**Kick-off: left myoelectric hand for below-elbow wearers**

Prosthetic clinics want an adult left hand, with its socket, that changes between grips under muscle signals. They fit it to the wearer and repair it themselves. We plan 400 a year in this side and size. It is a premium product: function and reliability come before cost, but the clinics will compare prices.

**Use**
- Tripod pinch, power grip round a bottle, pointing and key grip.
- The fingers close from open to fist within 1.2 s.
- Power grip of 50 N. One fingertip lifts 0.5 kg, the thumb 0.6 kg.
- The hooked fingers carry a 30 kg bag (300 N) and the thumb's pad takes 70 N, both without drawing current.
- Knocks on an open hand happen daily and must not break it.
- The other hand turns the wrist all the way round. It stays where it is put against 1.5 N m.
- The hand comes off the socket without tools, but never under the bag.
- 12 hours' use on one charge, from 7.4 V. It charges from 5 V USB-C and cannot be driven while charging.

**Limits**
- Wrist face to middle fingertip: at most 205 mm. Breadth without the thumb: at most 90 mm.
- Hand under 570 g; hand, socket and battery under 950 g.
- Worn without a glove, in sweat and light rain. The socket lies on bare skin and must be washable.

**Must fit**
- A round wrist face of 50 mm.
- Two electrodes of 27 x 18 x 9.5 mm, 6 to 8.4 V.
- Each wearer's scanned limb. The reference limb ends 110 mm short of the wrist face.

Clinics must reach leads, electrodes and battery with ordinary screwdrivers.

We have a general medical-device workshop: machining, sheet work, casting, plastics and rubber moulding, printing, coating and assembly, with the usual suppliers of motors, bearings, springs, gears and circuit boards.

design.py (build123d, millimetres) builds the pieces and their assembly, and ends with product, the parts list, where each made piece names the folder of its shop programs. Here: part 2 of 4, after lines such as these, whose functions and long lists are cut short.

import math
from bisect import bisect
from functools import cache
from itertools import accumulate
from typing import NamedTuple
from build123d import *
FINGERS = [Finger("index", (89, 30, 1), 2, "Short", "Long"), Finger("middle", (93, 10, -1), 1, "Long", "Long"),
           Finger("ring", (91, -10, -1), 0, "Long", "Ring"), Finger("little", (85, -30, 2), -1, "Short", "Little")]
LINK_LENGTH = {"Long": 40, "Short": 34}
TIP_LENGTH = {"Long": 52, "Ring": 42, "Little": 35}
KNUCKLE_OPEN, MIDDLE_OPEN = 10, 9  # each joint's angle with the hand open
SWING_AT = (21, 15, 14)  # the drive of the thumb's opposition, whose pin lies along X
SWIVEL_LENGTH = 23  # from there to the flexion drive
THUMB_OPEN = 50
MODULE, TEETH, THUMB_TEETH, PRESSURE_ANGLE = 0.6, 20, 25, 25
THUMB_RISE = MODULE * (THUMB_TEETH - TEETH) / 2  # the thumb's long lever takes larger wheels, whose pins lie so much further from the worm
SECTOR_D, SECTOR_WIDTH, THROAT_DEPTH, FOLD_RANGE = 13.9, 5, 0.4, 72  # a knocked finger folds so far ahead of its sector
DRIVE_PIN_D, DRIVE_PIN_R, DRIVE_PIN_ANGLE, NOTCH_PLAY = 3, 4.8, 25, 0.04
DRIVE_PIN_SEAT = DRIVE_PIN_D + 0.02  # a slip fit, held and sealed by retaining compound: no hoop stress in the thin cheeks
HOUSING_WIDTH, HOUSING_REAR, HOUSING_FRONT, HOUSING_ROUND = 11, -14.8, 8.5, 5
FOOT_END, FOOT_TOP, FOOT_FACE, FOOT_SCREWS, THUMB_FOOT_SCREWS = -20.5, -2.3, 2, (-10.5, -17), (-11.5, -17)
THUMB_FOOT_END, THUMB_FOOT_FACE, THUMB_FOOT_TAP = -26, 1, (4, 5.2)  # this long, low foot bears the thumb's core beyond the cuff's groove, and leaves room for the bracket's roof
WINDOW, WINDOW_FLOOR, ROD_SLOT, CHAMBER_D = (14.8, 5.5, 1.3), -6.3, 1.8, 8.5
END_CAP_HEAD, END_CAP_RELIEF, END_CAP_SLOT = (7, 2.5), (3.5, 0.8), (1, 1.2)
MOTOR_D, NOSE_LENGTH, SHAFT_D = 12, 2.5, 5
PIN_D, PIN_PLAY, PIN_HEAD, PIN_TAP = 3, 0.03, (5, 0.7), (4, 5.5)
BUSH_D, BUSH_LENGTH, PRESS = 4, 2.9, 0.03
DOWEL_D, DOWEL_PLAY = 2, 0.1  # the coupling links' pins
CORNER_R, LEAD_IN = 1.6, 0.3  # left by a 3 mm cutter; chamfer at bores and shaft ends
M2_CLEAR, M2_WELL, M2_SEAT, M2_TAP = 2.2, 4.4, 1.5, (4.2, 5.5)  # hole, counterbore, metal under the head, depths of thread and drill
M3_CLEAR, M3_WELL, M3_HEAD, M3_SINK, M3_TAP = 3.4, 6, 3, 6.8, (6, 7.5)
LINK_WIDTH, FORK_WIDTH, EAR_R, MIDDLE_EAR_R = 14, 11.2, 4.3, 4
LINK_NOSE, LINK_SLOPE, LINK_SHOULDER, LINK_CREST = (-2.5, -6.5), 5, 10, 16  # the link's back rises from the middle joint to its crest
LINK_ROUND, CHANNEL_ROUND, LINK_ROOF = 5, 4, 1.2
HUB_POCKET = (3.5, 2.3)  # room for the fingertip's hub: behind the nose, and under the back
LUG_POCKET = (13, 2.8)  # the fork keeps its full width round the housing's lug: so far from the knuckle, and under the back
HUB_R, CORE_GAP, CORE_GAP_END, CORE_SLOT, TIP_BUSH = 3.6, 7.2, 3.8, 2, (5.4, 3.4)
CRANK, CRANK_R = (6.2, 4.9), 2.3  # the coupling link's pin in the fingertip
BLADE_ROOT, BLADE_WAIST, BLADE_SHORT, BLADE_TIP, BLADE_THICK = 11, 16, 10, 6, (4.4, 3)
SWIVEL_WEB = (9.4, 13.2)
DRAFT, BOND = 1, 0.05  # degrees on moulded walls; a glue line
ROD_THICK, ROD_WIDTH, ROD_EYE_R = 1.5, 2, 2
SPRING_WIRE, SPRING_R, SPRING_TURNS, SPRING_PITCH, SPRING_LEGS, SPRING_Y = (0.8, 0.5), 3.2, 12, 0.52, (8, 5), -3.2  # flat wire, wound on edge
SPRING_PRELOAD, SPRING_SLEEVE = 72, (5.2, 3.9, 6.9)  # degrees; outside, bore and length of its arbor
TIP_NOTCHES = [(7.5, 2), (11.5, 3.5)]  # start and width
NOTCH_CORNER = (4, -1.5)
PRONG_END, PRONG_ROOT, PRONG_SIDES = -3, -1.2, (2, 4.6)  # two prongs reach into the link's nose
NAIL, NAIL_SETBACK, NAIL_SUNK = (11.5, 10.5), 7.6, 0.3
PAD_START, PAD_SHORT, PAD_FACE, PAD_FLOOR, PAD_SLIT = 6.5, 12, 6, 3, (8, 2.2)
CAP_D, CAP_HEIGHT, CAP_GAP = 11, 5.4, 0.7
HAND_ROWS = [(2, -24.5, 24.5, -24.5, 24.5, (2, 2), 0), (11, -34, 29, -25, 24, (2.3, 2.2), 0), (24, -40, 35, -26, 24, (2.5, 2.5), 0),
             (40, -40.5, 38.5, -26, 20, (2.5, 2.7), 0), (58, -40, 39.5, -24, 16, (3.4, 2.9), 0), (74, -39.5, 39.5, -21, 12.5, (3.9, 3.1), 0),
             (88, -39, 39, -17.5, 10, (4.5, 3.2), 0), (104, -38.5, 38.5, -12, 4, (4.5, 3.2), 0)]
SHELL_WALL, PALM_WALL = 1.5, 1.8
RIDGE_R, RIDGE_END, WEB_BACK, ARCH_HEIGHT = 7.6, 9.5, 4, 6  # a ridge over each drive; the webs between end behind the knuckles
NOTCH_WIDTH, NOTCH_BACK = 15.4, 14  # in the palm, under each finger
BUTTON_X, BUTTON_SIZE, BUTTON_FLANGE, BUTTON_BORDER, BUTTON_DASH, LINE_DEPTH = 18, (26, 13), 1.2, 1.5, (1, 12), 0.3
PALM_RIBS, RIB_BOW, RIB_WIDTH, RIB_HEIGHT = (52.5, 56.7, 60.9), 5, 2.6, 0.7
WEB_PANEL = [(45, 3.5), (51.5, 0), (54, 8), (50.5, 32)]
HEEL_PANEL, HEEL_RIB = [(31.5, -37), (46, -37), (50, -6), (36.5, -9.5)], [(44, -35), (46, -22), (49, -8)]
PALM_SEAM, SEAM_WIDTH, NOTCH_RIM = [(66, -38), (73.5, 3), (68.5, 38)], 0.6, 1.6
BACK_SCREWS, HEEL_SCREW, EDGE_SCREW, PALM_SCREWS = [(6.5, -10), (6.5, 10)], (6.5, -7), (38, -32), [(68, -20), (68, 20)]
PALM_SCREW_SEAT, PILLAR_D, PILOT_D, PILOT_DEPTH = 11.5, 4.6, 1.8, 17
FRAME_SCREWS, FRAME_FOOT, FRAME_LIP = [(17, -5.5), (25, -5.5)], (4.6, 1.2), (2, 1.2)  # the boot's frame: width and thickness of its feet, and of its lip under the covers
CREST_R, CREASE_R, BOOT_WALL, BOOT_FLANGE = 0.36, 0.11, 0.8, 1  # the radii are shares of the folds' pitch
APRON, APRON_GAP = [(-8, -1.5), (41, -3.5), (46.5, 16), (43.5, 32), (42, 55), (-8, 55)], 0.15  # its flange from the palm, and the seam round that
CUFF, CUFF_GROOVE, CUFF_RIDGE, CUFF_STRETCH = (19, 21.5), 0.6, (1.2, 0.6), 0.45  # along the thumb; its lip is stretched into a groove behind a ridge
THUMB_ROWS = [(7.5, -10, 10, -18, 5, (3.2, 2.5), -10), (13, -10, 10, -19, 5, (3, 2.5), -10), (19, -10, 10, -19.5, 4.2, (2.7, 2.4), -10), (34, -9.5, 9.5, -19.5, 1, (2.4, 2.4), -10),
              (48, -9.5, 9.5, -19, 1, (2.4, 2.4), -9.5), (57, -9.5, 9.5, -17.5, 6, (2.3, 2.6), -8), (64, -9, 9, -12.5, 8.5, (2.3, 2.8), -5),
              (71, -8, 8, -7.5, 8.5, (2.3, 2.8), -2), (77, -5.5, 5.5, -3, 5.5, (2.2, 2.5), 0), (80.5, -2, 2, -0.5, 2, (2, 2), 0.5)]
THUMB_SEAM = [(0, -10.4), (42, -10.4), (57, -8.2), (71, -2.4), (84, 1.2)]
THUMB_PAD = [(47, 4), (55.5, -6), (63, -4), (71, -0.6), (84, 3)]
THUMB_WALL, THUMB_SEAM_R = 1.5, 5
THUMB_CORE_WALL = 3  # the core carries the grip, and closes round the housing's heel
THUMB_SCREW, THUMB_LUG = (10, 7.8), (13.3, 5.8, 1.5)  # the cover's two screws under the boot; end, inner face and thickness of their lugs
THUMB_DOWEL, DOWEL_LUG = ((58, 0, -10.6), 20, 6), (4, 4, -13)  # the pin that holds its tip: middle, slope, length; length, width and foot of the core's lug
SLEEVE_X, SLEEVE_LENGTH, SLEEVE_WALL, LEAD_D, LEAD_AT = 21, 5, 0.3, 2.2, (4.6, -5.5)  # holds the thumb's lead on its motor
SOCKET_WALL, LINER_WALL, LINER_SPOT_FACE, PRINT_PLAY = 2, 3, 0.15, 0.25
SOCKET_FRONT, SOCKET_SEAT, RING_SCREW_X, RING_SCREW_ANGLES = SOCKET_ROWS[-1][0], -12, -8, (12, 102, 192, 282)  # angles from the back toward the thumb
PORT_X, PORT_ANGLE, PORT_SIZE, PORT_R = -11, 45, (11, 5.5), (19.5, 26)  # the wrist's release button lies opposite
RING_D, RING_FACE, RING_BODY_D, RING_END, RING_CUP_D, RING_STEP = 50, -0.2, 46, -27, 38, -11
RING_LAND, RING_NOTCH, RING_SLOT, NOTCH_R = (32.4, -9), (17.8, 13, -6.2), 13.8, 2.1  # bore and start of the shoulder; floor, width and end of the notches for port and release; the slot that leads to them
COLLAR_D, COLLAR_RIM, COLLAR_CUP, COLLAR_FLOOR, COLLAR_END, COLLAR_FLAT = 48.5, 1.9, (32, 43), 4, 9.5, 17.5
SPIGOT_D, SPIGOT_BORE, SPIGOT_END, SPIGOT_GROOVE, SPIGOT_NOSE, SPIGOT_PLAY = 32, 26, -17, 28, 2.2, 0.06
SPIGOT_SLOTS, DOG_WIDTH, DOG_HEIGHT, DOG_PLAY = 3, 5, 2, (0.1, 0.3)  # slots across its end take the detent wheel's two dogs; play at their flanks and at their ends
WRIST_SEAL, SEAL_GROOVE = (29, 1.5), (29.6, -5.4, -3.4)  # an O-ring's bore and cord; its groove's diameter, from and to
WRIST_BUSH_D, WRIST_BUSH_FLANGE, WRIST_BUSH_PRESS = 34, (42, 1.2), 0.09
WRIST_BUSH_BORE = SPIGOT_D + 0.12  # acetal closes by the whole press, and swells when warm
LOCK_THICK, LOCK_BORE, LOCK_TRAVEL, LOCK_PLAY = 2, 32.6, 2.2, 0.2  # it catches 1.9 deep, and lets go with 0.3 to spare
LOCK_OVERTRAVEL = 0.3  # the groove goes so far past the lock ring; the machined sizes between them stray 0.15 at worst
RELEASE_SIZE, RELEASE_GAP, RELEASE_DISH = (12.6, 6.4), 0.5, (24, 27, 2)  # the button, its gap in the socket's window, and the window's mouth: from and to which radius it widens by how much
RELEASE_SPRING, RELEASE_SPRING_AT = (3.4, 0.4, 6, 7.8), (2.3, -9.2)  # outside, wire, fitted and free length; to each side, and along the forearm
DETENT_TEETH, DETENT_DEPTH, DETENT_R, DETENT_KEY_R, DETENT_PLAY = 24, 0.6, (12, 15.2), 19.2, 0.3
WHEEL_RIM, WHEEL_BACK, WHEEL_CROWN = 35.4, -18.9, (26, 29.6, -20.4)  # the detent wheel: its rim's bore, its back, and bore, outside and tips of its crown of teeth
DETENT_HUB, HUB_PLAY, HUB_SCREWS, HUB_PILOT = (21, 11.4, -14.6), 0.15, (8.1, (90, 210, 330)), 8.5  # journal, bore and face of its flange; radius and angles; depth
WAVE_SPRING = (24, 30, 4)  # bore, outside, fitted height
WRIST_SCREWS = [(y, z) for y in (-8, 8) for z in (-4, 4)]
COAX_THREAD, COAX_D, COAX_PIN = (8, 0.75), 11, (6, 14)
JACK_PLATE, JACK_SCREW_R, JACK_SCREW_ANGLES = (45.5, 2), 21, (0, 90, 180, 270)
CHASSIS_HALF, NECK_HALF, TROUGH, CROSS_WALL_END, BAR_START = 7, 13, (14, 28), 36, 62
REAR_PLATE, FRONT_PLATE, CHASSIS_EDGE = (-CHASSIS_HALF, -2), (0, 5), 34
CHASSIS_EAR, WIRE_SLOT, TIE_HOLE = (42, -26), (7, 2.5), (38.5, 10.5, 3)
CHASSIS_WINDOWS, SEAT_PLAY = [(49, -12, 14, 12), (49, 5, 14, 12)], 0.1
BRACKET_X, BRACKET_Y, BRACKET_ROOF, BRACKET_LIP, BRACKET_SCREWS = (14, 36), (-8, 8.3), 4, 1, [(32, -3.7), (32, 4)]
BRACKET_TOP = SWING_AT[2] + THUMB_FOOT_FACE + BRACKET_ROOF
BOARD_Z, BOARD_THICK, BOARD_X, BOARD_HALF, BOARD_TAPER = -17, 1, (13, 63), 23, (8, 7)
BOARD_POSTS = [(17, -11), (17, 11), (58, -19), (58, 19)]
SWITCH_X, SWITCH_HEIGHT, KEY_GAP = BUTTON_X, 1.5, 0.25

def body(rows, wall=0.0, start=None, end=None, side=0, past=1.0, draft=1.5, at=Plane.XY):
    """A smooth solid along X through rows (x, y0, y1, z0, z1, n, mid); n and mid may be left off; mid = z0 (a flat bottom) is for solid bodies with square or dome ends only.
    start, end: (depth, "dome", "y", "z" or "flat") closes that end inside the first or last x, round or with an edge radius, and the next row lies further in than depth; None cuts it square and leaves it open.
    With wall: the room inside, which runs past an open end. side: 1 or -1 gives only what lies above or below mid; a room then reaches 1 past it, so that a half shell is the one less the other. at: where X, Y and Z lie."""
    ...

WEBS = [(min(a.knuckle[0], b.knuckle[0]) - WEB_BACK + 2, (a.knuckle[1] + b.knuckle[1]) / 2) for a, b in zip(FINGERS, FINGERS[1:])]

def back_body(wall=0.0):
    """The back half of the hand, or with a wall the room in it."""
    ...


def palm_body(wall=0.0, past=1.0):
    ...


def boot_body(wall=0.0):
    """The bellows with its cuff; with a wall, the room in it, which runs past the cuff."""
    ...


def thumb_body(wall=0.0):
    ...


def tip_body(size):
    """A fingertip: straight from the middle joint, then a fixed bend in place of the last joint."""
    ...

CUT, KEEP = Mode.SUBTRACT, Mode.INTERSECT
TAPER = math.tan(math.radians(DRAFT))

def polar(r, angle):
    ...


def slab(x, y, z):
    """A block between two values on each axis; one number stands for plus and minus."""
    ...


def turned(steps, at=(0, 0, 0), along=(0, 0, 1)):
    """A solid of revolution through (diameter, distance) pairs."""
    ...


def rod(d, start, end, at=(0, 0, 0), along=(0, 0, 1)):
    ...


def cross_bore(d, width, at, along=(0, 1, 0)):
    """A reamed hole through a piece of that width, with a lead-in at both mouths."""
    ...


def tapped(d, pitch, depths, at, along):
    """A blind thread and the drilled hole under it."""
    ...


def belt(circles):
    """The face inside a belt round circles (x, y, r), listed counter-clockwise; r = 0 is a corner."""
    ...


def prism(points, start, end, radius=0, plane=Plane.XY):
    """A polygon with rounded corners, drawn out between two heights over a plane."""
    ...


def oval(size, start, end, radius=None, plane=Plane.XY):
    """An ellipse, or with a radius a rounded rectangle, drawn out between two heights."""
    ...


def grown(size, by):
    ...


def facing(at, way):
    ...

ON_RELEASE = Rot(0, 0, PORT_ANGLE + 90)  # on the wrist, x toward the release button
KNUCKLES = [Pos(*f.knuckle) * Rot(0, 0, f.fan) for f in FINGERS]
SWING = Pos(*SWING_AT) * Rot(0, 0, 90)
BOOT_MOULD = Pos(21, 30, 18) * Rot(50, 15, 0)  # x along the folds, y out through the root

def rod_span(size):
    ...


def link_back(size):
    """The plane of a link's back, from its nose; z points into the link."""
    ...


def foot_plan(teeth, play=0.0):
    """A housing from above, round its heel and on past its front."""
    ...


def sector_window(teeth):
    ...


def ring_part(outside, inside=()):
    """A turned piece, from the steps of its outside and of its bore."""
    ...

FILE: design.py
# ---------------------------------------------------------------- fingers
LINK_DRIVE_PIN = polar(DRIVE_PIN_R, DRIVE_PIN_ANGLE - KNUCKLE_OPEN)


def link_side(size):
    length = LINK_LENGTH[size]
    back = lambda x: (x, LINK_NOSE[1] - (length + LINK_NOSE[0] - x) * math.tan(math.radians(LINK_SLOPE)))
    hollows = [(LINK_SHOULDER, -EAR_R), (length + LINK_NOSE[0] + 1, -MIDDLE_EAR_R)]
    with BuildSketch() as side:
        with BuildLine():
            Polyline((0, -EAR_R), hollows[0], back(LINK_CREST), back(length + LINK_NOSE[0] - 0.5), hollows[1], (length, -MIDDLE_EAR_R))
            CenterArc((length, 0), MIDDLE_EAR_R, -90, 180)
            Line((length, MIDDLE_EAR_R), (0, EAR_R))
            CenterArc((0, 0), EAR_R, 90, 180)
        make_face()
        fillet([v for v in side.vertices() if any(math.dist((v.X, v.Y), p) < 1e-4 for p in hollows)], CORNER_R + 0.5)
    return side.sketch


def make_link(size):
    """The polished channel from knuckle to middle joint, open on the palm side."""
    length, back = LINK_LENGTH[size], link_back(size)
    along = Plane(back.origin, x_dir=(0, 1, 0), z_dir=back.x_dir)
    with BuildPart() as part:
        with BuildSketch(Plane.XZ):
            add(link_side(size))
        extrude(amount=LINK_WIDTH / 2, both=True)
        with BuildSketch(along):
            with Locations((0, 20)):
                RectangleRounded(LINK_WIDTH, 40, LINK_ROUND)
            with Locations((0, 20 + LINK_ROOF)):
                RectangleRounded(FORK_WIDTH, 40, CHANNEL_ROUND, mode=CUT)
        extrude(amount=60, both=True, mode=KEEP)
        for behind, floor in ((0, -1), HUB_POCKET):
            with BuildSketch(back.offset(floor)):
                with Locations((10 - behind, 0)):
                    RectangleRounded(20, FORK_WIDTH, CORNER_R)
            extrude(amount=20, mode=CUT)
        with BuildSketch(back.offset(LUG_POCKET[1])):
            with Locations((LUG_POCKET[0] - length - LINK_NOSE[0] - 10, 0)):
                RectangleRounded(20, FORK_WIDTH, CORNER_R)
        extrude(amount=20, mode=CUT)
        for x in (0, length):
            add(cross_bore(PIN_D, LINK_WIDTH, (x, 0, 0)), mode=CUT)
        add(cross_bore(DRIVE_PIN_SEAT, LINK_WIDTH, (LINK_DRIVE_PIN[0], 0, LINK_DRIVE_PIN[1])), mode=CUT)
    return part.part


def make_long_link():
    return make_link("Long")


def make_short_link():
    return make_link("Short")


def make_link_pad(size):
    """Closes the channel on the palm side; the slit clears the coupling link."""
    length = LINK_LENGTH[size]
    end = length - PAD_SHORT
    edge = lambda x: (x, EAR_R + (MIDDLE_EAR_R - EAR_R) * x / length)
    with BuildPart() as part:
        with BuildSketch(Plane.XZ):
            Polygon(edge(PAD_START), edge(end), (end - 1, PAD_FACE), (PAD_START + 1, PAD_FACE), align=None)
        extrude(amount=LINK_WIDTH / 2 - 0.3, both=True)
        fillet(part.edges().filter_by(Axis.X).group_by(Axis.Z)[-1], 1.4)
        add(slab((PAD_START + 1, end - 1), FORK_WIDTH / 2 - BOND, (PAD_FLOOR, EAR_R + 0.2)))
        with BuildSketch():
            with Locations((end, 0)):
                SlotOverall(2 * PAD_SLIT[0], PAD_SLIT[1])
        extrude(amount=10, mode=CUT)
    return part.part


def make_long_pad():
    return make_link_pad("Long")


def make_short_pad():
    return make_link_pad("Short")


def make_coupling_link(size):
    """Runs from the back of the housing to the palm side of the fingertip, so that the middle joint bends with the knuckle. Its shank meets the far eye on a tangent, clear of the spring."""
    length = rod_span(size).length
    lean = math.asin((ROD_EYE_R - ROD_WIDTH / 2) / length)
    with BuildPart() as part:
        with BuildSketch() as flat:
            Rectangle(length * math.cos(lean), ROD_WIDTH, math.degrees(lean), align=(Align.MIN, Align.CENTER))
            with Locations((0, 0), (length, 0)):
                Circle(ROD_EYE_R)
            fillet([v for v in flat.vertices() if 1 < v.X < length - 1], 2)
        extrude(amount=ROD_THICK)
        with Locations((0, 0), (length, 0)):
            Hole((DOWEL_D + DOWEL_PLAY) / 2)
    return part.part


def make_long_rod():
    return make_coupling_link("Long")


def make_short_rod():
    return make_coupling_link("Short")


def spring_wind():
    """The heading of the leg that lies in the round of the link's roof, and the angle through which the wire is wound to the leg on the fingertip's core."""
    heading, leaving, back, outside = 20, 85, link_back("Long"), SPRING_R + SPRING_WIRE[0] / 2
    roof = LINK_ROOF + CHANNEL_ROUND - math.sqrt(CHANNEL_ROUND ** 2 - (CHANNEL_ROUND - FORK_WIDTH / 2 - SPRING_Y + SPRING_WIRE[1] / 2) ** 2)
    for _ in range(30):
        tip = Vector(*polar(outside, heading - 90)) - Vector(*polar(SPRING_LEGS[0], heading))
        heading += 5 * (back.to_local_coords(Vector(LINK_LENGTH["Long"] + tip.X, 0, tip.Y)).Z - roof)
        tip = Vector(*polar(outside, leaving - 90)) + Vector(*polar(SPRING_LEGS[1], leaving))
        leaving += 5 * (tip.X - CORE_GAP_END - TAPER * tip.Y)
    return heading, 360 * SPRING_TURNS + MIDDLE_OPEN + leaving - heading


def spring_path():
    heading, wound = spring_wind()
    coil = Edge.make_helix(SPRING_PITCH, SPRING_PITCH * wound / 360, SPRING_R).rotate(Axis.Z, heading - 90)
    return coil @ 0 - Vector(*polar(SPRING_LEGS[0], heading)), coil @ 0, coil @ 1, coil @ 1 + Vector(*polar(SPRING_LEGS[1], heading + wound))


def make_return_spring():
    """Opens the finger with 21 to 47 N mm, against 7 N mm of weight: 420 to 960 MPa at the inner edge, under half the wire's strength."""
    (start, first, last, end), (deep, wide) = spring_path(), SPRING_WIRE
    with BuildPart() as part:
        with BuildSketch(Plane.XY.offset(-wide / 2 - 0.01)):
            Circle(SPRING_R + deep / 2 + 0.01)
            Circle(SPRING_R - deep / 2 - 0.01, mode=CUT)
        extrude(amount=last.Z + wide + 0.02)
        for root, tip in ((first, start), (last, end)):
            with BuildSketch(Plane(root, x_dir=(0, 0, 1), z_dir=tip - root)):
                Rectangle(wide, deep)
            extrude(amount=(tip - root).length)
    return part.part


def make_spring_sleeve():
    """The return spring's arbor, loose on the noses of both tip bushes"""
    return ring_part(*([(d, 0), (d, SPRING_SLEEVE[2])] for d in SPRING_SLEEVE[:2]))


def blade_plan(size, grow=0.0):
    end, w = TIP_LENGTH[size] - BLADE_SHORT + grow, HOUSING_WIDTH / 2 + grow
    return [(-8, -w), (BLADE_WAIST, -w), (end, -BLADE_TIP / 2 - grow), (end, BLADE_TIP / 2 + grow), (BLADE_WAIST, w), (-8, w)]


def tip_core_blank(size):
    """The fingertip's core as moulded, parted on z = 0"""
    end, (root, tip) = TIP_LENGTH[size] - BLADE_SHORT, BLADE_THICK
    fork = lambda width, floor: [(s * (width / 2 + TAPER * z / 2), z) for s, z in ((-1, floor), (1, floor), (1, 8), (-1, 8))]
    with BuildPart() as part:
        with BuildSketch(Plane.XZ):
            add(belt([(0, 0, HUB_R), (BLADE_ROOT, -root / 2, 0), (BLADE_ROOT, root / 2, 0), (*CRANK, CRANK_R)]))
            Polygon((BLADE_ROOT, -root / 2), (end + 1, -tip / 2), (end + 1, tip / 2), (BLADE_ROOT, root / 2), align=None)
        extrude(amount=8, both=True)
        add(Solid.make_loft([Wire.make_polygon([(x, y, z) for x, y in blade_plan(size, -TAPER * abs(z))]) for z in (-8, 0, 8)], ruled=True), mode=KEEP)
        # room for the spring, whose leg bears on its end wall, and the slot for the coupling link
        add(prism(fork(CORE_GAP, -5), -5, 6, plane=Plane.YZ) & prism([(-5, -5), (CORE_GAP_END - 5 * TAPER, -5), (CORE_GAP_END + 8 * TAPER, 8), (-5, 8)], -5, 5, plane=Plane.XZ), mode=CUT)
        add(prism(fork(CORE_SLOT, -0.5), 0, 15, plane=Plane.YZ) & prism([(0, -5), (BLADE_ROOT - 5, -5), (BLADE_ROOT + 3, 8), (0, 8)], -5, 5, plane=Plane.XZ), mode=CUT)
    return part.part


def make_tip_core(size):
    with BuildPart() as part:
        add(tip_core_blank(size))
        add(rod(BUSH_D, -8, 8, along=(0, 1, 0)), mode=CUT)
        add(rod(DOWEL_D, -8, 8, (CRANK[0], 0, CRANK[1]), (0, 1, 0)), mode=CUT)
    return part.part


def make_long_core():
    return make_tip_core("Long")


def make_ring_core():
    return make_tip_core("Ring")


def make_little_core():
    return make_tip_core("Little")


def tip_pocket(size):
    """The room for the core in its rubber cover; it widens toward the joint"""
    end, (root, tip) = TIP_LENGTH[size] - BLADE_SHORT + 1, (t / 2 + BOND for t in BLADE_THICK)
    side = [(-8, -HUB_R - 2 * BOND), (0, -HUB_R - 2 * BOND), (BLADE_ROOT, -root), (end, -tip), (end, tip), (BLADE_ROOT + 0.1, root), (BLADE_ROOT - 3.6, 7.5), (-8, 7.5)]
    between_prongs = oval((6, 2 * PRONG_SIDES[0]), -9, 0, 1.5, Plane((PRONG_ROOT - 3, 0, 0)))
    return (prism(side, -8, 8, plane=Plane.XZ) & prism(blade_plan(size, BOND), -9, 9)) + between_prongs


def tip_outside(size):
    with BuildPart() as part:
        add(tip_body(size))
        add(oval(NAIL, -10, 2.5, 4, Plane((TIP_LENGTH[size] - NAIL_SETBACK, 0, 0))) - Pos(0, 0, NAIL_SUNK) * tip_body(size), mode=CUT)
        add([slab((-5, PRONG_ROOT), (s * PRONG_SIDES[1], s * 10), 10) for s in (-1, 1)], mode=CUT)
        with BuildSketch(Plane.XZ):
            Circle(MIDDLE_EAR_R + 0.4)
            Polygon((-3, -3), (3, -3), (BLADE_ROOT - 3, 0.5), (BLADE_ROOT - 0.5, 8), (-3, 8), align=None)
        extrude(amount=10, both=True, mode=CUT)
        add([slab((x, x + width), (s * NOTCH_CORNER[0], s * 10), (-10, NOTCH_CORNER[1])) for x, width in TIP_NOTCHES for s in (-1, 1)], mode=CUT)
    return part.part


def make_tip_cover(size):
    with BuildPart() as part:
        add(tip_outside(size))
        add(tip_pocket(size), mode=CUT)
    return part.part


def make_long_tip():
    return make_tip_cover("Long")


def make_ring_tip():
    return make_tip_cover("Ring")


def make_little_tip():
    return make_tip_cover("Little")


def make_knuckle_cap():
    """A dome on the head of the end cap."""
    socket, depth = END_CAP_HEAD[0] + 2 * BOND, END_CAP_HEAD[1] - CAP_GAP
    with BuildPart() as part:
        with BuildSketch(Plane.XZ):
            Circle(CAP_D / 2)
            Rectangle(CAP_D, CAP_HEIGHT, align=(Align.MIN, Align.MIN), mode=KEEP)
        revolve(axis=Axis.Z)
        add(turned([(socket + 2 * LEAD_IN, 0), (socket + 2 * TAPER * depth, LEAD_IN), (socket, depth)]), mode=CUT)
    return part.part


# ---------------------------------------------------------------- thumb
# In each fork of the swivel: the joint pin, then the drive pin
OPPOSITION_PINS = [tuple(Vector(*polar(THUMB_RISE, 90 - KNUCKLE_OPEN)) + polar(r, DRIVE_PIN_ANGLE - KNUCKLE_OPEN))[:2] for r in (0, DRIVE_PIN_R + THUMB_RISE)]
FLEXION_PINS = [tuple(Vector(SWIVEL_LENGTH, 0) + polar(THUMB_RISE, 180 + THUMB_OPEN) + polar(r, 90 + THUMB_OPEN + DRIVE_PIN_ANGLE))[:2] for r in (0, DRIVE_PIN_R + THUMB_RISE)]


def swivel_side(far):
    """One fork of the swivel from the side: the opposition fork, or the far one for flexion."""
    w = LINK_WIDTH / 2
    if far:
        return belt([(*FLEXION_PINS[0], EAR_R), (SWIVEL_WEB[1], w, 0), (-EAR_R - 0.5, w, 0), (-EAR_R - 0.5, -w, 0), (SWIVEL_WEB[1], -w, 0)])
    end = SWIVEL_LENGTH + EAR_R + 0.5
    return belt([(*OPPOSITION_PINS[0], EAR_R), (SWIVEL_WEB[0], -w, 0), (end, -w, 0), (end, w, 0), (SWIVEL_WEB[0], w, 0)])


def make_thumb_swivel():
    """Two forks at right angles, each pinned to a sector"""
    with BuildPart() as part:
        with BuildSketch(Plane.XZ):
            add(swivel_side(False))
        extrude(amount=LINK_WIDTH / 2, both=True)
        with BuildSketch():
            add(swivel_side(True))
        extrude(amount=LINK_WIDTH / 2, both=True, mode=KEEP)
        add(slab((-10, SWIVEL_WEB[0]), FORK_WIDTH / 2, 10), mode=CUT)
        add(slab((SWIVEL_WEB[1], 40), 10, FORK_WIDTH / 2), mode=CUT)
        for d, (x, z), far in zip((PIN_D, DRIVE_PIN_SEAT), OPPOSITION_PINS, FLEXION_PINS):
            add([cross_bore(d, LINK_WIDTH, (x, 0, z)), cross_bore(d, LINK_WIDTH, (*far, 0), (0, 0, 1))], mode=CUT)
    return part.part


def thumb_region(line, side):
    """All that lies on the finger side (1) or the nail side (-1) of a line along the thumb."""
    return prism([*line, (line[-1][0] + 10, line[-1][1]), (line[-1][0] + 10, 40 * side), (line[0][0], 40 * side)], -30, 30, THUMB_SEAM_R * (line is THUMB_PAD), Plane.XZ)


def thumb_wells():
    return [turned([(M2_CLEAR, THUMB_FOOT_FACE - 1), (M2_CLEAR, THUMB_FOOT_FACE + M2_SEAT), (M2_WELL, THUMB_FOOT_FACE + M2_SEAT), (M2_WELL + 0.3, 10)], (-x, 0, 0)) for x in THUMB_FOOT_SCREWS]


def thumb_room(wall):
    """The hollow for the motor; it ends at a bulkhead behind the pad"""
    (x0, z0), (x1, z1) = THUMB_PAD[:2]
    bulkhead = lambda z: (x0 + (x1 - x0) * (z - z0) / (z1 - z0) - 1.4 * wall, z)
    floor = THUMB_FOOT_FACE + THUMB_WALL - wall - 0.2
    return thumb_body(wall) & prism([(0, -20), bulkhead(-20), bulkhead(floor), (0, floor)], -20, 20, plane=Plane.XZ)


def thumb_seat(play):
    """The seat of the drive's foot"""
    with BuildPart() as part:
        with BuildSketch(Plane.XY.offset(THUMB_FOOT_FACE + play - SEAT_PLAY)):
            add(foot_plan(THUMB_TEETH, play), rotation=180)
        extrude(amount=-12, taper=-DRAFT)
    return part.part


def cuff_groove():
    return slab(CUFF, 30, 30) - body(THUMB_ROWS, CUFF_GROOVE)


def cuff_ridge():
    return slab((CUFF[0] - CUFF_RIDGE[0], CUFF[0]), 30, 30) & body(THUMB_ROWS, -CUFF_RIDGE[1])


def drafted(x, y, z):
    """A block between two values on each axis, which widens from the first z to the second."""
    corners = lambda grow: [(x[i] + grow * (2 * i - 1), sorted(y)[j] + grow * (2 * j - 1)) for i, j in ((0, 0), (1, 0), (1, 1), (0, 1))]
    return Solid.make_loft([Wire.make_polygon([(*p, level) for p in corners(TAPER * abs(level - z[0]))]) for level in z], ruled=True)


THUMB_SPLIT = THUMB_SEAM[0][1]
THUMB_SCREWS = [(THUMB_SCREW[0], s * THUMB_SCREW[1], THUMB_SPLIT - THUMB_LUG[2]) for s in (-1, 1)]
ON_DOWEL = Pos(*THUMB_DOWEL[0]) * Rot(0, 90 + THUMB_DOWEL[1], 0)  # z along the pin, into the cover


def thumb_lugs(side):
    """Those of the cover's screws, in the core (1) or the cover (-1)"""
    return [drafted((0, THUMB_LUG[0]), (s * THUMB_LUG[1], s * 12), (THUMB_SPLIT - side, THUMB_SPLIT + 20 * side)) for s in (-1, 1)]


def thumb_pilots(grow=0.0):
    return [turned([(PILOT_D + 2 * grow, 0), (PILOT_D + 2 * grow - 8 * TAPER, 8 + grow)], at) for at in THUMB_SCREWS]


def thumb_notches(grow=0.0):
    """Room for the heads of the cover's screws"""
    return [drafted((0, x + M2_WELL / 2 + grow), (y - math.copysign(M2_WELL / 2 + grow, y), 2 * y), (z + grow, -30)) for x, y, z in THUMB_SCREWS]


def thumb_core_blank():
    (x, _, _), (length, width, foot) = THUMB_DOWEL[0], DOWEL_LUG
    with BuildPart() as part:
        add([thumb_body(), cuff_ridge() - slab(30, M2_WELL / 2, (0, 30))])
        add(thumb_room(THUMB_CORE_WALL).cut(*thumb_lugs(1)), mode=CUT)
        add(thumb_region(THUMB_SEAM, -1), mode=CUT)
        add(drafted((x - length, x - 0.2), (-width / 2, width / 2), (foot, 0)))
        add(thumb_region(THUMB_PAD, 1), mode=CUT)
        add(thumb_seat(SEAT_PLAY), mode=CUT)
        add(drafted((0, SECTOR_D / 2 + THUMB_RISE + 0.2), (-WINDOW[1] / 2, WINDOW[1] / 2), (0, 10)), mode=CUT)  # clears the wheel
        add([*thumb_wells(), *thumb_pilots()], mode=CUT)
        add(cuff_groove(), mode=CUT)
    return part.part


def make_thumb_core():
    """The loaded half of the thumb: screwed to the foot of its drive, with a deck for the pad."""
    with BuildPart() as part:
        add(thumb_core_blank())
        add(ON_DOWEL * rod(DOWEL_D, -THUMB_DOWEL[2] / 2, 1), mode=CUT)
    return part.part


def thumb_cover_blank():
    (x, _, _), width = THUMB_DOWEL[0], DOWEL_LUG[1]
    with BuildPart() as part:
        add([thumb_body(), cuff_ridge()])
        add(thumb_body(THUMB_WALL).cut(*thumb_lugs(-1), drafted((x + 0.2, x + DOWEL_LUG[0] + 1), (-width / 2, width / 2), (THUMB_SEAM[2][1], -20))), mode=CUT)
        add(thumb_region(THUMB_SEAM, 1), mode=CUT)
        add([*thumb_notches(), *(turned([(M2_CLEAR + 0.2, -1), (M2_CLEAR + 0.4, 3)], at) for at in THUMB_SCREWS)], mode=CUT)
        add(cuff_groove(), mode=CUT)
    return part.part


def make_thumb_cover():
    """Slides onto a pin at its tip and is screwed at its root, so that it comes off again for the motor and its lead, with the boot's cuff rolled back."""
    with BuildPart() as part:
        add(thumb_cover_blank())
        add(ON_DOWEL * rod(DOWEL_D + DOWEL_PLAY, -1, THUMB_DOWEL[2] / 2 + 0.5), mode=CUT)
    return part.part


def make_thumb_pad():
    with BuildPart() as part:
        add(thumb_body())
        add(thumb_region(THUMB_PAD, 1), mode=KEEP)
    return part.part


def make_lead_sleeve():
    """Shrunk round the thumb's motor and its lead"""
    with BuildPart() as part:
        with BuildSketch(Plane.YZ):
            add(belt([(0, 0, MOTOR_D / 2 + SLEEVE_WALL), (*LEAD_AT, LEAD_D / 2 + SLEEVE_WALL)]))
            Circle(MOTOR_D / 2, mode=CUT)
            with Locations(LEAD_AT):
                Circle(LEAD_D / 2, mode=CUT)
        extrude(amount=SLEEVE_LENGTH)
    return part.part


def apron(grow=0.0):
    """The corner of the palm that belongs to the boot."""
    with BuildPart() as part:
        with BuildSketch(Plane.XY.offset(-2)) as plan:
            Polygon(*APRON, align=None)
            fillet(plan.vertices(), 6)
            if grow:
                offset(amount=grow)
        extrude(amount=30, dir=(0, 0, 1))
    return part.part


def flanged_bellows(spare=0.0):
    """spare: more rubber on the inside."""
    with BuildPart() as part:
        add(palm_body() & apron() & slab((HAND_ROWS[0][0] + APRON_GAP, 100), 100, (APRON_GAP, 50)))
        add(boot_body())
        add(palm_body(BOOT_FLANGE, 0.1), mode=CUT)
        add(boot_body(BOOT_WALL + spare), mode=CUT)
    return part.part


def make_thumb_boot():
    """Neoprene of 40 Shore A, flush with the covers and bonded to its frame alone. All five folds run right round, and store more rubber on every side than any pose of the thumb asks."""
    with BuildPart() as part:
        add(BOOT_MOULD.inverse() * flanged_bellows())
    return part.part


def make_boot_frame():
    """The boot's stiff rim. It stands on the thumb bracket and reaches under both covers, which so come off without the boot"""
    (width, thick), (reach, lip), under, hand = FRAME_FOOT, FRAME_LIP, PALM_WALL + SEAT_PLAY, (HAND_ROWS[0][0], 100)
    foot = slab(width / 2, (-width / 2, width), (0, thick)) + slab(width / 2, (width - 1, width + 2), (0, 3)) - rod(M2_CLEAR + 0.2, 0, thick)
    with BuildPart() as part:
        add(palm_body(BOOT_FLANGE + BOND, 0.1) & apron() & slab(hand, 100, (0, 50)))
        add(palm_body(under) & apron(reach) & slab(hand, (0, 50), (-0.9, 50)))
        add(palm_body(under + lip), mode=CUT)
        add(slab((BRACKET_X[0], BRACKET_X[1] + PRINT_PLAY), BRACKET_Y[1] + PRINT_PLAY, (0, BRACKET_TOP + SEAT_PLAY)), mode=CUT)
        add(rod(COLLAR_CUP[1] + 2 * PRINT_PLAY, 0, COLLAR_END + PRINT_PLAY, along=(1, 0, 0)), mode=CUT)
        add([Pos(*at, BRACKET_TOP) * foot for at in FRAME_SCREWS])
        add(boot_body(BOOT_WALL), mode=CUT)
    return part.part


def make_thumb_bracket():
    """Carries the opposition drive across the heel of the palm"""
    seat, top = BRACKET_TOP - BRACKET_ROOF, BRACKET_TOP
    with BuildPart() as part:
        add(slab(BRACKET_X, BRACKET_Y, (CHASSIS_HALF, top)))
        fillet(part.edges().filter_by(Axis.Z), 1)
        add(slab((0, TROUGH[1]), 20, (0, seat - BRACKET_LIP)), mode=CUT)
        add(Pos(SWING_AT[0], 0, 0) * slab((HOUSING_WIDTH + SEAT_PLAY) / 2, 20, (0, seat)), mode=CUT)
        with BuildSketch(Plane(SWING)):
            add(sector_window(THUMB_TEETH))
        extrude(amount=10, mode=CUT)
        with Locations(*[(SWING_AT[0], SWING_AT[1] + x, top) for x in THUMB_FOOT_SCREWS]):
            CounterBoreHole(M2_CLEAR / 2, M2_WELL / 2, BRACKET_ROOF - M2_SEAT)
        with Locations(*[(x, y, top) for x, y in BRACKET_SCREWS]):
            CounterBoreHole(M3_CLEAR / 2, M3_WELL / 2, M3_HEAD)
        add([rod(2, seat, top, (x, y, 0)) for x, y in FRAME_SCREWS], mode=CUT)
    return part.part


# ---------------------------------------------------------------- palm
SEAT_FRONT = FOOT_SCREWS[0] + 3.2


def chassis_plan():
    """The chassis from the palm side: a neck at the wrist, a way for the thumb's wires, and a front edge that follows the knuckles."""
    front = [(f.knuckle[0] + SEAT_FRONT, min(max(f.knuckle[1] + s * 6, -CHASSIS_EDGE), CHASSIS_EDGE)) for f in FINGERS[::-1] for s in (-1, 1)]
    with BuildSketch() as plan:
        Polygon((COLLAR_FLOOR, -NECK_HALF), (TROUGH[0], -NECK_HALF), (TROUGH[1], -NECK_HALF - 8), (TROUGH[1] + 5, -CHASSIS_EDGE - 2), (CHASSIS_EAR[0] + 2, -CHASSIS_EDGE - 2),
                (BAR_START - 8, -CHASSIS_EDGE), *front, (BAR_START, CHASSIS_EDGE), (CROSS_WALL_END + 11, NECK_HALF + 1), (TROUGH[0] + 1, NECK_HALF + 1), (COLLAR_FLOOR, NECK_HALF), align=None)
        fillet([v for v in plan.vertices() if v.X > COLLAR_FLOOR + 1], 3.5)
    return plan.sketch


def foot_screw_places():
    return [(k * Pos(x, 0, FOOT_FACE + M2_SEAT)).position for k in KNUCKLES for x in FOOT_SCREWS]


def post_floor(x):
    return REAR_PLATE[0] if x < CROSS_WALL_END else FRONT_PLATE[0]

def chassis_hollow():
    """The pocket on the palm side, between the cross wall and the knuckle bar."""
    with BuildSketch() as plan:
        Polygon((CROSS_WALL_END, 50), (CROSS_WALL_END, CHASSIS_EAR[1] + 6), (CHASSIS_EAR[0], CHASSIS_EAR[1]), (CHASSIS_EAR[0], -50), (BAR_START, -50), (BAR_START, 50), align=None)
        fillet(plan.vertices(), 4.5)
    return plan.sketch


def make_chassis():
    """Carries the five palm drives and the board, and bolts to the wrist"""
    with BuildPart() as part:
        with BuildSketch():
            add(chassis_plan())
            for x, y, length, width in CHASSIS_WINDOWS:
                with Locations((x, y)):
                    RectangleRounded(length, width, 3.5, mode=CUT)
            with Locations(TIE_HOLE[:2]):
                Circle(TIE_HOLE[2] / 2, mode=CUT)
        extrude(amount=CHASSIS_HALF, both=True)
        # back: a step, the slot for the wrist's wires, a seat for each finger
        add(slab((CROSS_WALL_END, 100), 50, (-10, FRONT_PLATE[0])), mode=CUT)
        with BuildSketch(Plane.XY.offset(WIRE_SLOT[1])):
            SlotOverall(2 * (TROUGH[0] - 1.5), WIRE_SLOT[0])
        extrude(amount=-20, mode=CUT)
        for knuckle in KNUCKLES:
            with BuildSketch(Plane(knuckle).offset(FOOT_FACE)):
                SlotOverall(SEAT_PLAY - 2 * FOOT_END, HOUSING_WIDTH + SEAT_PLAY)
            extrude(amount=-10, mode=CUT)
        # palm side: the trough for the opposition drive, and a pocket for lightness
        add(slab(TROUGH, 50, (REAR_PLATE[1], 10)), mode=CUT)
        with BuildSketch(Plane.XY.offset(FRONT_PLATE[1])):
            add(chassis_hollow())
        extrude(amount=10, dir=(0, 0, 1), mode=CUT)
        add([turned([(M2_CLEAR, -5), (M2_CLEAR, 0), (M2_WELL, 0), (M2_WELL, 10)], p) for p in foot_screw_places()], mode=CUT)
        add([rod(M2_CLEAR + 0.3, -10, 10, (x, y, 0)) for x, y in PALM_SCREWS], mode=CUT)
        add([rod(2, post_floor(x), 10, (x, y, 0)) for x, y in [*BOARD_POSTS, EDGE_SCREW]], mode=CUT)
        add([tapped(3, 0.5, M3_TAP, (x, y, CHASSIS_HALF), (0, 0, -1)) for x, y in BRACKET_SCREWS], mode=CUT)
        add([tapped(3, 0.5, M3_TAP, (COLLAR_FLOOR, y, z), (1, 0, 0)) for y, z in WRIST_SCREWS], mode=CUT)
    return part.part


def back_plan():
    """The back shell from above: a nose over each knuckle, and webs between them."""
    points = [(-5, -50)]
    for k, f in enumerate(FINGERS[::-1]):
        x, y, _ = f.knuckle
        nose = [(x + RIDGE_END - 5, y - RIDGE_R + 0.3), (x + RIDGE_END, y - RIDGE_R + 2.5), (x + RIDGE_END, y + RIDGE_R - 2.5), (x + RIDGE_END - 5, y + RIDGE_R - 0.3)]
        points += [(WEBS[-k][0], y - RIDGE_R - 0.3), *nose[:2]] if k else [(x, -50), nose[1]]
        points += [*nose[2:], (WEBS[-k - 1][0], y + RIDGE_R + 0.3)] if k < len(WEBS) else [nose[2], (x, 50)]
    return prism([*points, (-5, 50)], -40, 0, 1)


def back_arches():
    """The rim rises over the two outer knuckles."""
    sides = [(f.knuckle[0] - WEB_BACK, sorted((-f.knuckle[1], -4 * f.knuckle[1]))) for f in (FINGERS[0], FINGERS[-1])]
    return [prism([(x - 1.5, 5), (x + 1, -ARCH_HEIGHT), (x + 50, -ARCH_HEIGHT), (x + 50, 5)], *across, 3, Plane.XZ) for x, across in sides]


def palm_plan():
    """The palm cover from above: a notch under each finger, and the opening for the thumb."""
    points = [(HAND_ROWS[0][0], -50), (FINGERS[-1].knuckle[0] - WEB_BACK - 3, -50)]
    for k, f in enumerate(FINGERS[::-1]):
        x, y, _ = f.knuckle
        before, after = (WEBS[::-1][i][0] - 2 if 0 <= i < len(WEBS) else x - WEB_BACK - 3 for i in (k - 1, k))
        half = NOTCH_WIDTH / 2
        points += [(before, y - half), (x - NOTCH_BACK + 3, y - half + 0.6), (x - NOTCH_BACK, y - half + 4), (x - NOTCH_BACK, y + half - 4), (x - NOTCH_BACK + 3, y + half - 0.6), (after, y + half)]
    plan = (prism([*points, (points[-1][0], 50), (HAND_ROWS[0][0], 50)], -1, 27, 1.2) - apron(APRON_GAP)).solid()
    return plan.draft([face for face in plan.faces() if abs(face.normal_at().Z) < 0.5], Plane.XY.offset(-1), 0.7 * DRAFT)


def screw_boss(at, foot, seat, side):
    """A boss that stands on the frame at foot, and the well and hole in it; side is the way out."""
    boss = turned([(M2_WELL + 2.2, foot), (M2_WELL + 2.2 + 2 * TAPER * (30 - foot), 30)], (*at, 0), (0, 0, side))
    well = turned([(M2_CLEAR + 0.2, foot - 1), (M2_CLEAR + 0.3, seat), (M2_WELL, seat), (M2_WELL + 2 * TAPER * (30 - seat), 30)], (*at, 0), (0, 0, side))
    return boss, well


def back_bosses():
    return [screw_boss(at, COLLAR_FLAT, COLLAR_FLAT + M2_SEAT, -1) for at in BACK_SCREWS]


PALM_FIXINGS = [(HEEL_SCREW, COLLAR_FLAT, COLLAR_FLAT + M2_SEAT), (EDGE_SCREW, CHASSIS_HALF, CHASSIS_HALF + M2_SEAT), *((at, CHASSIS_HALF, PALM_SCREW_SEAT) for at in PALM_SCREWS)]


def palm_bosses():
    return [screw_boss(*fixing, 1) for fixing in PALM_FIXINGS]


def button_prism(grow):
    size = grown(BUTTON_SIZE[::-1], grow)
    return oval(size, -30, -10, size[0] / 2 - 1, Plane((BUTTON_X, 0, 0)))


def make_back_shell():
    pillars = [turned([(PILLAR_D, 0), (PILLAR_D + 30 * TAPER, 30)], (x, y, 0), (0, 0, -1)) for x, y in PALM_SCREWS]  # for the palm's long screws
    with BuildPart() as part:
        add(back_body())
        add(back_body(SHELL_WALL).cut(*pillars, *(boss for boss, _ in back_bosses())), mode=CUT)
        add(back_plan(), mode=KEEP)
        add(back_arches(), mode=CUT)
        add([well for _, well in back_bosses()], mode=CUT)
        add([turned([(PILOT_D, 0), (PILOT_D - PILOT_DEPTH * TAPER, PILOT_DEPTH)], (x, y, 0), (0, 0, -1)) for x, y in PALM_SCREWS], mode=CUT)
        add(button_prism(0.2), mode=CUT)
        add(button_prism(BUTTON_BORDER) - back_body(LINE_DEPTH), mode=CUT)
    return part.part


def make_back_button():
    """Flush with the shell; its flange is bonded under the window and its stem rests over the switch."""
    with BuildPart() as part:
        add(back_body() & button_prism(0))
        add(back_body(SHELL_WALL) & button_prism(BUTTON_FLANGE))
        add(back_body(SHELL_WALL + 0.8), mode=CUT)
        add(oval(BUTTON_DASH, -30, -10, 0.4, Plane((BUTTON_X, 0, 0))) - back_body(LINE_DEPTH), mode=CUT)
        add(turned([(3, 0), (4, 5)], (SWITCH_X, 0, BOARD_Z - BOARD_THICK - SWITCH_HEIGHT - KEY_GAP), (0, 0, -1)))
    return part.part


def rib_prism(line, width=RIB_WIDTH):
    """A strip with round ends along a curve through the points."""
    with BuildPart() as part:
        with BuildSketch(Plane.XY.offset(3)):
            with BuildLine():
                ThreePointArc(*line)
                offset(amount=width / 2)
            make_face()
        extrude(amount=30, dir=(0, 0, 1))
    return part.part


def make_palm_cover():
    ribs = [rib_prism(line) for line in (*([(x - 0.5, -35), (x + RIB_BOW, -2), (x, 30)] for x in PALM_RIBS), HEEL_RIB)]
    rims = [oval((30, NOTCH_WIDTH + 2 * NOTCH_RIM - 1), 3, 30, 6, Plane((f.knuckle[0] - NOTCH_BACK - NOTCH_RIM + 15, f.knuckle[1], 0))) for f in FINGERS]
    with BuildPart() as part:
        add(palm_body())
        add(rib_prism(PALM_SEAM, SEAM_WIDTH) - palm_body(LINE_DEPTH), mode=CUT)
        add([palm_body(-LINE_DEPTH) & prism(panel, 3, 30, r) for panel, r in ((HEEL_PANEL, 1.5), (WEB_PANEL, 0.5))])
        add([palm_body(-RIB_HEIGHT) & rib for rib in ribs])
        add([Pos(0, 0, RIB_HEIGHT) * palm_body() & rim for rim in rims])
        add(palm_body(PALM_WALL).cut(*(boss for boss, _ in palm_bosses())), mode=CUT)
        add(palm_plan(), mode=KEEP)
        add([well for _, well in palm_bosses()], mode=CUT)
    return part.part


def board_outline():
    (x0, x1), (dx, dy) = BOARD_X, BOARD_TAPER
    half = [(x0, dy - BOARD_HALF), (x0 + dx, -BOARD_HALF), (x1 - 1, -BOARD_HALF), (x1, 1 - BOARD_HALF)]
    return half + [(x, -y) for x, y in half[::-1]]


def make_main_board():
    """Controller, six H-bridges, regulator and radio"""
    with BuildPart() as part:
        with BuildSketch():
            Polygon(*board_outline(), align=None)
            with Locations(*BOARD_POSTS):
                Circle(M2_CLEAR / 2, mode=CUT)
        extrude(amount=BOARD_THICK)
    return part.part


def make_standoff(length):
    with BuildPart() as part:
        with BuildSketch():
            RegularPolygon(1.75, 6, major_radius=False)
        extrude(amount=length)
        add(rod(2, -3, 0))
        add(rod(2, length - 5, length), mode=CUT)
    return part.part


# ---------------------------------------------------------------- wrist: z along the forearm, x toward the thumb
LOCK_BACK = RING_STEP - LOCK_THICK
LOCK_GROOVE, LOCK_ROOM = (LOCK_BACK - LOCK_OVERTRAVEL, RING_STEP + LOCK_OVERTRAVEL), (LOCK_BACK - LOCK_PLAY, RING_STEP)
WHEEL_FLOOR = SPIGOT_END - DOG_PLAY[1]
DETENT_FACE, DETENT_BACK = WHEEL_CROWN[2] + DETENT_DEPTH, RING_END + WAVE_SPRING[2]


def detent_roots(side, radii):
    """Both ends of the root of each V groove, in the detent wheel (side 1) or the detent ring (-1). The roots slope, so that the flanks bear all along."""
    return [[Vector(*polar(r, 360 * (k + (side > 0) / 2) / DETENT_TEETH), DETENT_FACE - DETENT_DEPTH / 2 + side * math.pi * r / (2 * DETENT_TEETH)) for r in radii] for k in range(DETENT_TEETH)]


def detent_grooves(side, radii):
    start, end = detent_roots(side, radii)[0]
    across, up = Vector(-end.Y, end.X).normalized() * 1.4, Vector(0, 0, -1.4 * side)
    groove = Solid.extrude(Face(Wire.make_polygon([start, start + up + across, start + up - across])), end - start)
    return [groove.rotate(Axis.Z, 360 * k / DETENT_TEETH) for k in range(DETENT_TEETH)]


def collar_steps():
    c, spigot = LEAD_IN, SPIGOT_D - SPIGOT_PLAY
    return ([(spigot - 2 * SPIGOT_NOSE, SPIGOT_END), (spigot, SPIGOT_END + SPIGOT_NOSE), (spigot, 0), (COLLAR_D, 0), (COLLAR_D, COLLAR_RIM), (COLLAR_CUP[1], COLLAR_RIM),
             (COLLAR_CUP[1], COLLAR_END - c), (COLLAR_CUP[1] - 2 * c, COLLAR_END)],
            [(SPIGOT_BORE, SPIGOT_END), (SPIGOT_BORE, 0), (COAX_THREAD[0], 0), (COAX_THREAD[0], COLLAR_FLOOR), (COLLAR_CUP[0], COLLAR_FLOOR),
             (COLLAR_CUP[0], COLLAR_END - c), (COLLAR_CUP[0] + 2 * c, COLLAR_END)])


def make_wrist_collar():
    """The hand's dark end ring: a cup for the chassis in front, a spigot behind, with grooves for seal and lock ring, and slots for the detent wheel."""
    half, floor = (DOG_WIDTH + DOG_PLAY[0]) / 2, SPIGOT_END + DOG_HEIGHT
    flank = [(half + 2 * LEAD_IN, SPIGOT_END), (half, SPIGOT_END + 2 * LEAD_IN), (half, floor)]
    slot = prism([*flank, *((-y, z) for y, z in flank[::-1])], -SPIGOT_D, SPIGOT_D, plane=Plane.YZ)
    with BuildPart() as part:
        add(ring_part(*collar_steps()))
        add(rod(COLLAR_D, *LOCK_GROOVE) - rod(SPIGOT_GROOVE, *LOCK_GROOVE), mode=CUT)
        add(rod(COLLAR_D, *SEAL_GROOVE[1:]) - rod(*SEAL_GROOVE), mode=CUT)
        add([slot.rotate(Axis.Z, 180 * k / SPIGOT_SLOTS) for k in range(SPIGOT_SLOTS)], mode=CUT)
        add([slab(30, (s * COLLAR_FLAT, s * 30), (COLLAR_RIM, 20)) for s in (-1, 1)], mode=CUT)
        add([turned([(M3_SINK, 0), (M3_CLEAR, (M3_SINK - M3_CLEAR) / 2), (M3_CLEAR, COLLAR_FLOOR)], (x, y, 0)) for x, y in WRIST_SCREWS], mode=CUT)
        add([rod(2, 10, COLLAR_FLAT, (y, 0, x), (0, s, 0)) for (x, y), s in [*((at, -1) for at in BACK_SCREWS), (HEEL_SCREW, 1)]], mode=CUT)
    return part.part


def make_wrist_seal():
    """Keeps sweat from the lock and the contacts; its drag keeps the hand from rattling in its end play."""
    bore, cord = WRIST_SEAL
    with BuildPart() as part:
        Torus((bore + cord) / 2, cord / 2)
    return part.part


def lamination_ring_steps():
    c, recess = LEAD_IN, -WRIST_BUSH_FLANGE[1]
    return ([(RING_BODY_D - 1, RING_END), (RING_BODY_D, RING_END + 0.5), (RING_BODY_D, SOCKET_FRONT), (RING_D, SOCKET_FRONT), (RING_D, RING_FACE - c), (RING_D - 2 * c, RING_FACE)],
            [(RING_CUP_D, RING_END), (RING_CUP_D, RING_STEP), (RING_LAND[0], RING_STEP), RING_LAND, (WRIST_BUSH_D, RING_LAND[1]), (WRIST_BUSH_D, recess - c), (WRIST_BUSH_D + 2 * c, recess),
             (WRIST_BUSH_FLANGE[0] + 0.6, recess), (WRIST_BUSH_FLANGE[0] + 0.6, RING_FACE)])


def ring_notches():
    """Outline and end of each cut: a slot across the cup, then a pocket for the port and one for the release."""
    with BuildSketch() as slot:
        with PolarLocations(RING_CUP_D / 2 + 1, 2):
            RectangleRounded(10, RING_SLOT, NOTCH_R)
    with BuildSketch() as pockets:
        with PolarLocations(RING_NOTCH[0] + 4, 2):
            RectangleRounded(8, RING_NOTCH[1], NOTCH_R)
    return [(face, RING_STEP) for face in slot.faces()] + [(face, RING_NOTCH[2]) for face in pockets.faces()]


def make_lamination_ring():
    """The socket's bright end ring."""
    with BuildPart() as part:
        add(ring_part(*lamination_ring_steps()))
        add([rod(3, WRIST_BUSH_D / 2 - 1, RING_D / 2, (0, 0, RING_SCREW_X), polar(1, a - 90)) for a in RING_SCREW_ANGLES], mode=CUT)
        add([tapped(2, 0.4, M2_TAP, (*polar(JACK_SCREW_R, a - 90), RING_END), (0, 0, 1)) for a in JACK_SCREW_ANGLES], mode=CUT)
        for notch, end in ring_notches():
            extrude(Pos(0, 0, end) * ON_RELEASE * notch, amount=RING_END, mode=CUT)
        add(ON_RELEASE * rod(RING_CUP_D, *LOCK_ROOM, (LOCK_TRAVEL - LOCK_PLAY / 2, 0, 0)), mode=CUT)  # the undercut in which the lock ring slides
    return part.part


def wrist_bush_steps():
    d, (flange, thick) = WRIST_BUSH_D + WRIST_BUSH_PRESS, WRIST_BUSH_FLANGE
    return ([(d - 2 * LEAD_IN, RING_LAND[1] + 0.2), (d, RING_LAND[1] + 0.8), (d, -thick), (flange, -thick), (flange, 0)],
            [(WRIST_BUSH_BORE, RING_LAND[1] + 0.2), (WRIST_BUSH_BORE, -0.5), (WRIST_BUSH_BORE + 1, 0)])


def make_wrist_bush():
    return ring_part(*wrist_bush_steps())


def lock_plan(whole=True):
    """The lock ring with its button, or the button alone. Pressed home, the button lies within the lamination ring, and passes the socket's bore."""
    with BuildSketch() as plan:
        Circle(RING_BODY_D / 2)
        with Locations((0 if whole else RING_NOTCH[0], 0)):
            Rectangle(RING_D, RELEASE_SIZE[0], align=(Align.MIN, Align.CENTER), mode=KEEP)
        if whole:
            Circle((RING_CUP_D - LOCK_PLAY) / 2)
        inner, outer, *_ = plan.vertices().filter_by(lambda v: abs(v.Y) > 1).group_by(Axis.X)
        fillet(inner, CORNER_R if whole else NOTCH_R)
        fillet([v for v in plan.vertices() if abs(v.X - outer[0].X) < 1e-4], 0.5)
    return Pos(LOCK_TRAVEL, 0) * plan.sketch


def make_lock_ring():
    """Sprung off centre into the spigot's groove, it passes the hand's pull to the shoulder of the lamination ring, and bears no preload. The spigot's nose cams it aside.
    The release button is part of it, holds both springs, and lies under the socket's skin. Greased."""
    with BuildPart() as part:
        extrude(Pos(0, 0, LOCK_BACK) * lock_plan(), amount=LOCK_THICK)
        extrude(Pos(0, 0, LOCK_BACK) * lock_plan(False), amount=RELEASE_SIZE[1])
        add(turned([(LOCK_BORE + 2 * LEAD_IN, LOCK_BACK), (LOCK_BORE, LOCK_BACK + LEAD_IN), (LOCK_BORE, RING_STEP)], (LOCK_TRAVEL, 0, 0)), mode=CUT)
        add([place * rod(RELEASE_SPRING[0] + 0.2, 0, RELEASE_SPRING[2]) for place in release_spring_places()], mode=CUT)
    return part.part


def release_spring_places():
    return [facing((RING_NOTCH[0], s * RELEASE_SPRING_AT[0], RELEASE_SPRING_AT[1]), (1, 0, 0)) for s in (-1, 1)]


def make_release_spring():
    """The pair gives 6 N shut and 13 N pressed; the hanging hand's weight drags on the lock ring with 1 N."""
    outside, wire, length, _ = RELEASE_SPRING
    return ring_part(*([(d, 0), (d, length)] for d in (outside, outside - 2 * wire)))


def detent_hub_steps():
    journal, bore, top = DETENT_HUB
    flange, journal = SPIGOT_BORE - HUB_PLAY, journal - HUB_PLAY
    return ([(journal - 2 * LEAD_IN, RING_END), (journal, RING_END + LEAD_IN), (journal, WHEEL_FLOOR), (flange, WHEEL_FLOOR), (flange, top - 0.5), (flange - 1, top)],
            [(bore, RING_END), (bore, top)])


def hub_screw_places():
    return [polar(HUB_SCREWS[0], a) for a in HUB_SCREWS[1]]


def make_detent_hub():
    """Screwed to the jack plate. Its flange holds the detent wheel against the wave spring, so that the 80 N close here and reach neither hand nor lock."""
    with BuildPart() as part:
        add(ring_part(*detent_hub_steps()))
        add([turned([(PILOT_D, 0), (PILOT_D, HUB_PILOT), (0, HUB_PILOT + 0.18 * PILOT_D)], (x, y, RING_END)) for x, y in hub_screw_places()], mode=CUT)
    return part.part


def detent_wheel_steps():
    d, top, dogs, (bore, crown, tips) = RING_CUP_D - DETENT_PLAY, LOCK_ROOM[0], WHEEL_FLOOR + DOG_HEIGHT, WHEEL_CROWN
    return ([(crown, tips), (crown, WHEEL_BACK), (d, WHEEL_BACK), (d, top - LEAD_IN), (d - 2 * LEAD_IN, top)],
            [(bore, tips), (bore, WHEEL_BACK), (DETENT_HUB[0], WHEEL_BACK), (DETENT_HUB[0], WHEEL_FLOOR), (SPIGOT_BORE + DETENT_PLAY, WHEEL_FLOOR), (SPIGOT_BORE + DETENT_PLAY, dogs),
             (WHEEL_RIM, dogs), (WHEEL_RIM, top)])


def dog_pockets():
    with BuildSketch() as plan:
        Circle(WHEEL_RIM / 2)
        Rectangle(RING_D, DOG_WIDTH, mode=CUT)
        fillet(plan.vertices(), CORNER_R)
    return plan.sketch


def make_detent_wheel():
    """Stays in the socket and turns with the hand, whose spigot slides freely onto its two dogs. Its rim keeps the lock ring in, with play."""
    with BuildPart() as part:
        add(ring_part(*detent_wheel_steps()))
        extrude(Pos(0, 0, WHEEL_FLOOR) * dog_pockets(), amount=DOG_HEIGHT, dir=(0, 0, 1), mode=CUT)
        add(detent_grooves(1, (DETENT_R[0], SPIGOT_D / 2)), mode=CUT)
    return part.part


def detent_ring_steps():
    bottom, seat, blank = DETENT_BACK - 1, WAVE_SPRING[1] + 0.4, RING_CUP_D + 3
    return [(blank, bottom), (blank, DETENT_FACE)], [(seat, bottom), (seat, DETENT_BACK), (WHEEL_CROWN[0] - 1, DETENT_BACK), (WHEEL_CROWN[0] - 1, DETENT_FACE)]


def detent_plan():
    with BuildSketch() as plan:
        Circle((RING_CUP_D - DETENT_PLAY) / 2)
        Rectangle(2 * DETENT_KEY_R, RING_SLOT - DETENT_PLAY)
        fillet([v for v in plan.vertices() if abs(v.X) < RING_CUP_D / 2], 0.8)
    return plan.sketch


def make_detent_ring():
    """Keyed in the notches and sprung against the detent wheel's teeth: the wrist clicks round in steps of 15 degrees, at about 2 N m."""
    with BuildPart() as part:
        add(ring_part(*detent_ring_steps()))
        extrude(detent_plan(), amount=RING_END, mode=KEEP)
        add(detent_grooves(-1, DETENT_R), mode=CUT)
        run_out = turned([(0, -0.01), (2.8, 1.39)], detent_roots(-1, DETENT_R)[0][1])
        add([run_out.rotate(Axis.Z, 360 * k / DETENT_TEETH) for k in range(DETENT_TEETH)], mode=CUT)
    return part.part


def make_wave_spring():
    return ring_part(*([(d, 0), (d, WAVE_SPRING[2])] for d in WAVE_SPRING[1::-1]))


def make_jack_plate():
    with BuildPart() as part:
        with BuildSketch():
            Circle(JACK_PLATE[0] / 2)
            Circle(COAX_THREAD[0] / 2, mode=CUT)
            with Locations(polar(PORT_R[0] + 4, PORT_ANGLE - 90)):  # passes the charging port
                Rectangle(10, JACK_PLATE[0], PORT_ANGLE - 90, mode=CUT)
            with Locations(*[polar(JACK_SCREW_R, a - 90) for a in JACK_SCREW_ANGLES], *hub_screw_places()):
                Circle(M2_CLEAR / 2, mode=CUT)
        extrude(amount=JACK_PLATE[1])
    return part.part


def make_coax_plug():
    return ring_part([(COAX_PIN[0] - 1, -2 - COAX_PIN[1]), (COAX_PIN[0], -1 - COAX_PIN[1]), (COAX_PIN[0], -2), (COAX_D, -2), (COAX_D, 0), (COAX_THREAD[0], 0), (COAX_THREAD[0], COLLAR_FLOOR - 0.5)])
